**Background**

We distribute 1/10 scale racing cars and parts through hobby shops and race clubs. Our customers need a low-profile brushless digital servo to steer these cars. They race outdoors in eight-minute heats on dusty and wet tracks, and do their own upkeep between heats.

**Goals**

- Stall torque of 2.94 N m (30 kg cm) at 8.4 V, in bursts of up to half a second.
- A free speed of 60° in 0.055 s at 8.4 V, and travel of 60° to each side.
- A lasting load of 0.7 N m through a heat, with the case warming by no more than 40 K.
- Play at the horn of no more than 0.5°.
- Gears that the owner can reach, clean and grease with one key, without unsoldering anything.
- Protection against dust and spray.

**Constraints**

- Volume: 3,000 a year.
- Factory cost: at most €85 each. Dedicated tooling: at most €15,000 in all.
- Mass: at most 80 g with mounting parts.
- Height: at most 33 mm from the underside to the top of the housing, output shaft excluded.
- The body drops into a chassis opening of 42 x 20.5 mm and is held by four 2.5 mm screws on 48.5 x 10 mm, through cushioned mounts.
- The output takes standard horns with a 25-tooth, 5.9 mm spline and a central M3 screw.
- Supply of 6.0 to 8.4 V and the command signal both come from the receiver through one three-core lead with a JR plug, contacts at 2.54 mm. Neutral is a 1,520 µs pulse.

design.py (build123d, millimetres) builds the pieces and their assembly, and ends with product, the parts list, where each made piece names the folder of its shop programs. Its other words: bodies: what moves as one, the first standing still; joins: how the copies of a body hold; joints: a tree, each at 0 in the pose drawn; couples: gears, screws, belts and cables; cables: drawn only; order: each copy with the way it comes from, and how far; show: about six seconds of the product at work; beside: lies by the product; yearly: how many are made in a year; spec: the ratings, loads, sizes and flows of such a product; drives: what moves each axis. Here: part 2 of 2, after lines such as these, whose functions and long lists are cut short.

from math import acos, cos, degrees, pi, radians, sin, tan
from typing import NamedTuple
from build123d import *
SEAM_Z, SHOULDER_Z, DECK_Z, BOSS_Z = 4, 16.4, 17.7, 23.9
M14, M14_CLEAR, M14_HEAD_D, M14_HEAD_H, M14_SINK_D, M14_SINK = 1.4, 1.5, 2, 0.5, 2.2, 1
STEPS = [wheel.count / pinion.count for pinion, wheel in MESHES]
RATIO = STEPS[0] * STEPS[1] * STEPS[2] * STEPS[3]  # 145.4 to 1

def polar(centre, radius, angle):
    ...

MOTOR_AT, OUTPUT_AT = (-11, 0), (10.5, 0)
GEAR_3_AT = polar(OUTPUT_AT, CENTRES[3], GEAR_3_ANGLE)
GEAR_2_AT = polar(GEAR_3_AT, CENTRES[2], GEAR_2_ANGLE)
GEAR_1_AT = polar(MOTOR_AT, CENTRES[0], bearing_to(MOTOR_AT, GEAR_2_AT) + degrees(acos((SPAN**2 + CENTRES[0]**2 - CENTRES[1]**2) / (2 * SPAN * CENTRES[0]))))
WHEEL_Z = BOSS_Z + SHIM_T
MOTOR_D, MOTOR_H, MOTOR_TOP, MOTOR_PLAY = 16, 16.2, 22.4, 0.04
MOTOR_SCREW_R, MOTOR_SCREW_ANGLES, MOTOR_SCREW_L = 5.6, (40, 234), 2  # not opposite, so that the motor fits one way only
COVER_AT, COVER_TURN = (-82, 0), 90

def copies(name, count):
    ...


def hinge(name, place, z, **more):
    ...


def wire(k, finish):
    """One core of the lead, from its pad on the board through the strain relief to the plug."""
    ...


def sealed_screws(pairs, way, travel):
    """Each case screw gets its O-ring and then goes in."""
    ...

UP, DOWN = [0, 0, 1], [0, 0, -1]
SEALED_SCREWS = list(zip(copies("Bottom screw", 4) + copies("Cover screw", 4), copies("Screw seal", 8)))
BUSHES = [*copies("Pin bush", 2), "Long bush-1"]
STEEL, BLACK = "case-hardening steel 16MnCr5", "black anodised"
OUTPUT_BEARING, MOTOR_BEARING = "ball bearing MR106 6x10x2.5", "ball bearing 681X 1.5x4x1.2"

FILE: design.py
STATOR = "slotless three-phase brushless motor stator 15x9.5, 8.4 V 18 W, 3200 rpm/V, 0.75 ohm, 10.2 A at stall"
STALL_TORQUE, STEADY_TORQUE, TRAVEL, FREE_RPM = 2.94, 0.7, 60, 26500
SUPPLY_VOLTS, WINDING_OHMS, WIRING_OHMS = 8.4, 0.75, 0.07  # the wiring with its fuse and polarity guard
STALL_AMPS = SUPPLY_VOLTS / (WINDING_OHMS + WIRING_OHMS)

product = {
    "name": "Low-profile brushless digital servo, 30 kg cm",
    "yearly": 3000,
    "pieces": {
        "Middle case": {"folder": "middle_case", "material": "aluminium 6061-T6", "finish": BLACK, "inside": "aluminium"},  # only the masked seats and threads are bare
        "Bottom cover": {"folder": "bottom_cover", "material": "aluminium 6061-T6", "finish": BLACK},
        "Gear cover": {"folder": "gear_cover", "material": "aluminium 6061-T6", "finish": BLACK},
        "Pin bush": {"folder": "pin_bush", "material": "brass C360", "finish": "brass"},
        "Long bush": {"folder": "long_bush", "material": "brass C360", "finish": "brass"},
        "Motor can": {"folder": "motor_can", "material": "free-cutting steel 11SMnPb30", "finish": "nickel"},
        "Motor cap": {"folder": "motor_cap", "material": "aluminium 6061-T6", "finish": "aluminium"},
        "Motor shaft": {"folder": "motor_shaft", "material": "stainless steel 420", "finish": "stainless steel"},
        "Motor pinion": {"folder": "motor_pinion", "material": "alloy steel 42CrMo4", "finish": "steel"},
        "First wheel": {"folder": "first_wheel", "material": "aluminium 7075-T6", "finish": "aluminium"},
        "First pinion": {"folder": "first_pinion", "material": STEEL, "finish": "steel"},
        "Second wheel": {"folder": "second_wheel", "material": STEEL, "finish": "nickel"},
        "Second pinion": {"folder": "second_pinion", "material": STEEL, "finish": "steel"},
        "Third wheel": {"folder": "third_wheel", "material": STEEL, "finish": "nickel"},
        "Third pinion": {"folder": "third_pinion", "material": STEEL, "finish": "steel"},
        "Output gear": {"folder": "output_gear", "material": STEEL, "finish": "nickel"},
        "Magnet holder": {"folder": "magnet_holder", "material": "aluminium 6061-T6", "finish": "aluminium"},
        "Control board": {"folder": "control_board", "material": "FR4", "finish": "green"},
        "Hall board": {"folder": "hall_board", "material": "FR4", "finish": "green"},
        "Strain relief": {"folder": "strain_relief", "material": "rubber NBR", "finish": "black rubber"},
        "Thermal pad": {"folder": "thermal_pad", "material": "silicone", "finish": "grey rubber"},
        "Stator core": {"bought": STATOR, "material": "electrical steel", "finish": "dark steel", "grams": 2.9},
        "Stator winding": {"bought": STATOR, "material": "copper", "finish": "copper", "grams": 3.6},
        "Rotor magnet": {"bought": "four-pole NdFeB rotor magnet 9x4x9.2, N42SH", "material": "neodymium", "finish": "nickel", "grams": 3.5},
        "Sensor magnet": {"bought": "NdFeB disc magnet 4x2, N35SH, magnetised across its diameter", "material": "neodymium", "finish": "nickel", "grams": 0.19},
        "Bearing inner ring": {"bought": OUTPUT_BEARING, "material": "steel", "finish": "chrome", "grams": 0.2},
        "Bearing outer ring": {"bought": OUTPUT_BEARING, "material": "steel", "finish": "chrome", "grams": 0.35},
        "Motor bearing inner ring": {"bought": MOTOR_BEARING, "material": "steel", "finish": "steel", "grams": 0.02},
        "Motor bearing outer ring": {"bought": MOTOR_BEARING, "material": "steel", "finish": "steel", "grams": 0.05},
        "Hall header": {"bought": "stacking pin header 1x6, 1.27 pitch", "material": "brass", "finish": "gold", "grams": 0.08},
        "Short pin": {"bought": "hardened and ground needle roller DIN 5402 1.5x5.8", "material": "bearing steel 100Cr6", "finish": "steel", "grams": 0.08},
        "Long pin": {"bought": "hardened and ground needle roller DIN 5402 1.5x13.8", "material": "bearing steel 100Cr6", "finish": "steel", "grams": 0.19},
        "Shim": {"bought": "shim washer 1.6x2.5x0.1", "material": "steel", "finish": "steel", "grams": 0.002},
        "Case seal": {"bought": "O-ring 34x0.6 NBR", "material": "rubber NBR", "finish": "black rubber", "grams": 0.04},
        "Shaft seal": {"bought": "ORING 5.2x1", "material": "rubber NBR"},
        "Screw seal": {"bought": "ORING 1.9x0.5", "material": "rubber NBR"},
        # Every screw goes in with medium threadlocker.
        "Bottom screw": {"bought": "ISO7045 M2x8", "finish": "blackened steel"},
        "Cover screw": {"bought": "ISO4762 M2x14", "finish": "blackened steel"},
        "Board screw": {"bought": "ISO7045 M1.6x4"},
        "Motor screw": {"bought": "precision pan head screw M1.4x2", "material": "steel", "finish": "blackened steel", "grams": 0.03,
                        "threads": [{"male": True, "d": M14, "pitch": 0.3, "from": [0, 0, 0], "to": [0, 0, -MOTOR_SCREW_L]}]},
        "Ear grommet": {"bought": "servo mounting grommet 6.5x4.9", "material": "rubber NBR", "finish": "black rubber", "grams": 0.1},
        "Ear eyelet": {"bought": "servo mounting eyelet 3.2x5.2", "material": "brass", "finish": "brass", "grams": 0.15},
        "Plug": {"bought": "JR servo plug, three contacts at 2.54", "material": "PA6", "finish": "black plastic", "grams": 0.5},
        "Fuse": {"bought": "slow-blow fuse 5 A, size 2410, 6.1x2.7x2.7", "material": "brass", "finish": "nickel", "grams": 0.2},
    },
    "bodies": {
        "case": ["Middle case-1"],
        "output": ["Output gear-1", "Magnet holder-1", "Sensor magnet-1", "Shaft seal-1", *copies("Bearing inner ring", 2)],
        "third gear": ["Third wheel-1", "Third pinion-1"],
        "second gear": ["Second wheel-1", "Second pinion-1"],
        "first gear": ["First wheel-1", "First pinion-1"],
        "rotor": ["Motor shaft-1", "Rotor magnet-1", "Motor pinion-1", *copies("Motor bearing inner ring", 2)],
    },
    "joins": [
        ["Motor bearing outer ring-1", "Motor cap-1", "glue"], ["Motor bearing outer ring-2", "Motor can-1", "glue"],
        ["Stator core-1", "Motor can-1", "glue"], ["Rotor magnet-1", "Motor shaft-1", "glue"], ["Motor pinion-1", "Motor shaft-1", "glue"],
        ["Hall board-1", "Motor cap-1", "glue"], ["Motor cap-1", "Motor can-1", "glue"],
        ["Hall header-1", "Hall board-1", "solder"], ["Hall header-1", "Control board-1", "solder"], ["Stator winding-1", "Control board-1", "solder"],
        ["Fuse-1", "Plug-1", "solder"],
        *[[pin, "Middle case-1", "press"] for pin in ("Short pin-1", "Short pin-2", "Long pin-1", "Bearing outer ring-1")],
        *[[f"{stage} wheel-1", f"{stage} pinion-1", "press"] for stage in ("First", "Second", "Third")],
        ["Magnet holder-1", "Output gear-1", "glue"], ["Sensor magnet-1", "Magnet holder-1", "glue"], ["Thermal pad-1", "Bottom cover-1", "glue"],
        *[[bush_, "Gear cover-1", "press"] for bush_ in BUSHES],
        *[[eyelet_, grommet_, "press"] for eyelet_, grommet_ in zip(copies("Ear eyelet", 4), copies("Ear grommet", 4))],
        *[[seal, screw_, "press"] for screw_, seal in SEALED_SCREWS],
    ],
    "joints": [
        hinge("output", OUTPUT_AT, DECK_Z, range=[-TRAVEL, TRAVEL]),
        hinge("third gear", GEAR_3_AT, WHEEL_Z),
        hinge("second gear", GEAR_2_AT, WHEEL_Z, lifts_off=True),
        hinge("first gear", GEAR_1_AT, WHEEL_Z),
        hinge("rotor", MOTOR_AT, MOTOR_TOP),
    ],
    "couples": [
        {"follows": "third gear", "drive": "output", "ratio": -STEPS[3], "between": ["Third pinion-1", "Output gear-1"]},
        {"follows": "second gear", "drive": "third gear", "ratio": -STEPS[2], "between": ["Second pinion-1", "Third wheel-1"]},
        {"follows": "first gear", "drive": "second gear", "ratio": -STEPS[1], "between": ["First pinion-1", "Second wheel-1"]},
        {"follows": "rotor", "drive": "first gear", "ratio": -STEPS[0], "between": ["Motor pinion-1", "First wheel-1"]},
    ],
    # At 8.4 V the motor runs free at 26 500 rpm: through 145.4 to 1, 60 degrees in 0.055 s. It gives 2.98 mN m an ampere, and 31 mN m at stall (10.2 A).
    # Greased, four meshes and three pins pass 76%: 3.4 N m at stall, and still 2.94 at 67%. The current limit is set at the final test to give 2.94 N m, near 9 A.
    # The rated 0.7 N m takes 2.1 A and warms the case by 32 K in an eight-minute race; for hours on end, in still air, it sheds the heat of 0.5 N m.
    # The controller falls back to 2.1 A after half a second of stall, and further by the winding's thermistor; its program is no part of this design.
    "drives": [{"joint": "output", "by": ["Stator winding-1", "Rotor magnet-1"], "rated": STEADY_TORQUE, "peak": STALL_TORQUE, "speed": round(6 * FREE_RPM / RATIO), "brake": False}],
    # Rails: VBAT 6.0 to 8.4 V, 10.2 A in pulses, from the receiver by the red and brown cores of the lead, through the fuse and a P-channel MOSFET that blocks reversed polarity, with a diode behind it that clamps braking spikes; +3V3, 30 mA, from the board's regulator.
    # Motor: three phases from the board's six MOSFETs and gate driver, by the winding's three terminals.
    # Hall latches and winding thermistor: +3V3, ground and four signals by the six-pin header. Angle sensor, shunt and its amplifier: on the control board.
    # Command pulse or serial bus: by the orange core, through 2.2 kilohms on the board. There is no brake and no stop button: pulling the plug stops the drive.
    "cables": [wire(-1, "brown plastic"), wire(0, "red plastic"), wire(1, "orange plastic")],
    "order": [
        {"put": ["Middle case-1"]},
        {"put": ["Short pin-1", "Short pin-2", "Long pin-1"], "from": UP, "travel": 12},  # the short ones stop on an anvil in the empty motor bore
        {"group": "motor", "steps": [
            {"put": ["Motor can-1"]},
            {"put": ["Motor bearing outer ring-2", "Motor bearing inner ring-2"], "from": DOWN, "travel": 20},
            {"put": ["Stator core-1", "Stator winding-1"], "from": DOWN, "travel": 20},
            {"group": "rotor", "steps": [{"put": ["Motor shaft-1"]}, {"put": ["Rotor magnet-1"], "from": DOWN, "travel": 16}]},
            {"put": ["@rotor"], "from": DOWN, "travel": 26},
            {"group": "end cap", "steps": [
                {"put": ["Motor cap-1"]},
                {"put": ["Motor bearing outer ring-1", "Motor bearing inner ring-1"], "from": UP, "travel": 5},
                {"put": ["Hall board-1"], "from": UP, "travel": 5},
                {"put": ["Hall header-1"], "from": DOWN, "travel": 8}]},
            {"put": ["@end cap"], "from": DOWN, "travel": 12},
            {"put": ["Motor pinion-1"], "from": UP, "travel": 5}]},
        {"put": ["@motor"], "from": DOWN, "travel": 25},
        {"put": copies("Motor screw", 2), "from": UP, "travel": 6},
        # Pins, shims, gear bores, all teeth and the shaft seal get synthetic grease with MoS2, 0.3 g in all; it keeps the shims down.
        {"put": copies("Shim", 3), "from": UP, "travel": 12},
        {"put": ["Bearing outer ring-1", "Bearing inner ring-1"], "from": UP, "travel": 14},
        {"group": "output", "steps": [{"put": ["Output gear-1"]}, {"put": ["Magnet holder-1"], "from": DOWN, "travel": 5}, {"put": ["Sensor magnet-1"], "from": DOWN, "travel": 5}]},
        {"put": ["@output"], "from": UP, "travel": 24},
        {"group": "third gear", "steps": [{"put": ["Third pinion-1"]}, {"put": ["Third wheel-1"], "from": UP, "travel": 4}]},
        {"put": ["@third gear"], "from": UP, "travel": 18},
        {"group": "first gear", "steps": [{"put": ["First pinion-1"]}, {"put": ["First wheel-1"], "from": DOWN, "travel": 4}]},
        {"put": ["@first gear"], "from": UP, "travel": 12},
        {"group": "second gear", "steps": [{"put": ["Second pinion-1"]}, {"put": ["Second wheel-1"], "from": UP, "travel": 4}]},
        {"put": ["@second gear"], "from": UP, "travel": 12},
        {"put": ["Bearing outer ring-2", "Bearing inner ring-2"], "from": UP, "travel": 10},
        {"put": ["Shaft seal-1"], "from": UP, "travel": 8},
        {"put": ["Case seal-2"], "from": UP, "travel": 20},
        {"put": ["Strain relief-1"], "path": [[-2, 0, 0], [0, 0, -10]]},  # from inside; the cores are bonded in it
        {"put": ["Control board-1"], "from": DOWN, "travel": 8},
        {"put": copies("Board screw", 2), "from": DOWN, "travel": 8},
        {"group": "bottom", "steps": [{"put": ["Bottom cover-1"]}, {"put": ["Thermal pad-1"], "from": UP, "travel": 6}, {"put": ["Case seal-1"], "from": UP, "travel": 4}]},
        {"put": ["@bottom"], "from": DOWN, "travel": 8},
        *sealed_screws(SEALED_SCREWS[:4], DOWN, 12),
        {"put": ["Plug-1"], "from": UP, "travel": 10},
        {"put": ["Fuse-1"], "from": [1, 0, 0], "travel": 8},
        {"group": "gear cover", "steps": [
            {"put": ["Gear cover-1"]},
            {"put": BUSHES, "from": DOWN, "travel": 14},
            {"put": ["Ear grommet-1", "Ear grommet-2"], "from": [*polar((0, 0), -1, COVER_TURN), 0], "travel": 8},
            {"put": ["Ear grommet-3", "Ear grommet-4"], "from": [*polar((0, 0), 1, COVER_TURN), 0], "travel": 8},
            {"put": copies("Ear eyelet", 4), "from": DOWN, "travel": 8}]},
        {"put": ["@gear cover"], "from": UP, "travel": 20},
        *sealed_screws(SEALED_SCREWS[4:], UP, 16),
    ],
    "show": [
        {"move": {"output": TRAVEL}, "seconds": 1.5},
        {"move": {"output": -TRAVEL}, "seconds": 2.5},
        {"move": {"output": TRAVEL / 3}, "seconds": 1.2},
        {"move": {"output": 0}, "seconds": 0.8},
    ],
    "beside": ["Gear cover-1", *copies("Cover screw", 4), *copies("Screw seal", 8)[4:]],
    "spec": {"grams": 63, "volts": SUPPLY_VOLTS, "loads": [{"joint": "output", "newton_metres": STALL_TORQUE}]},
}
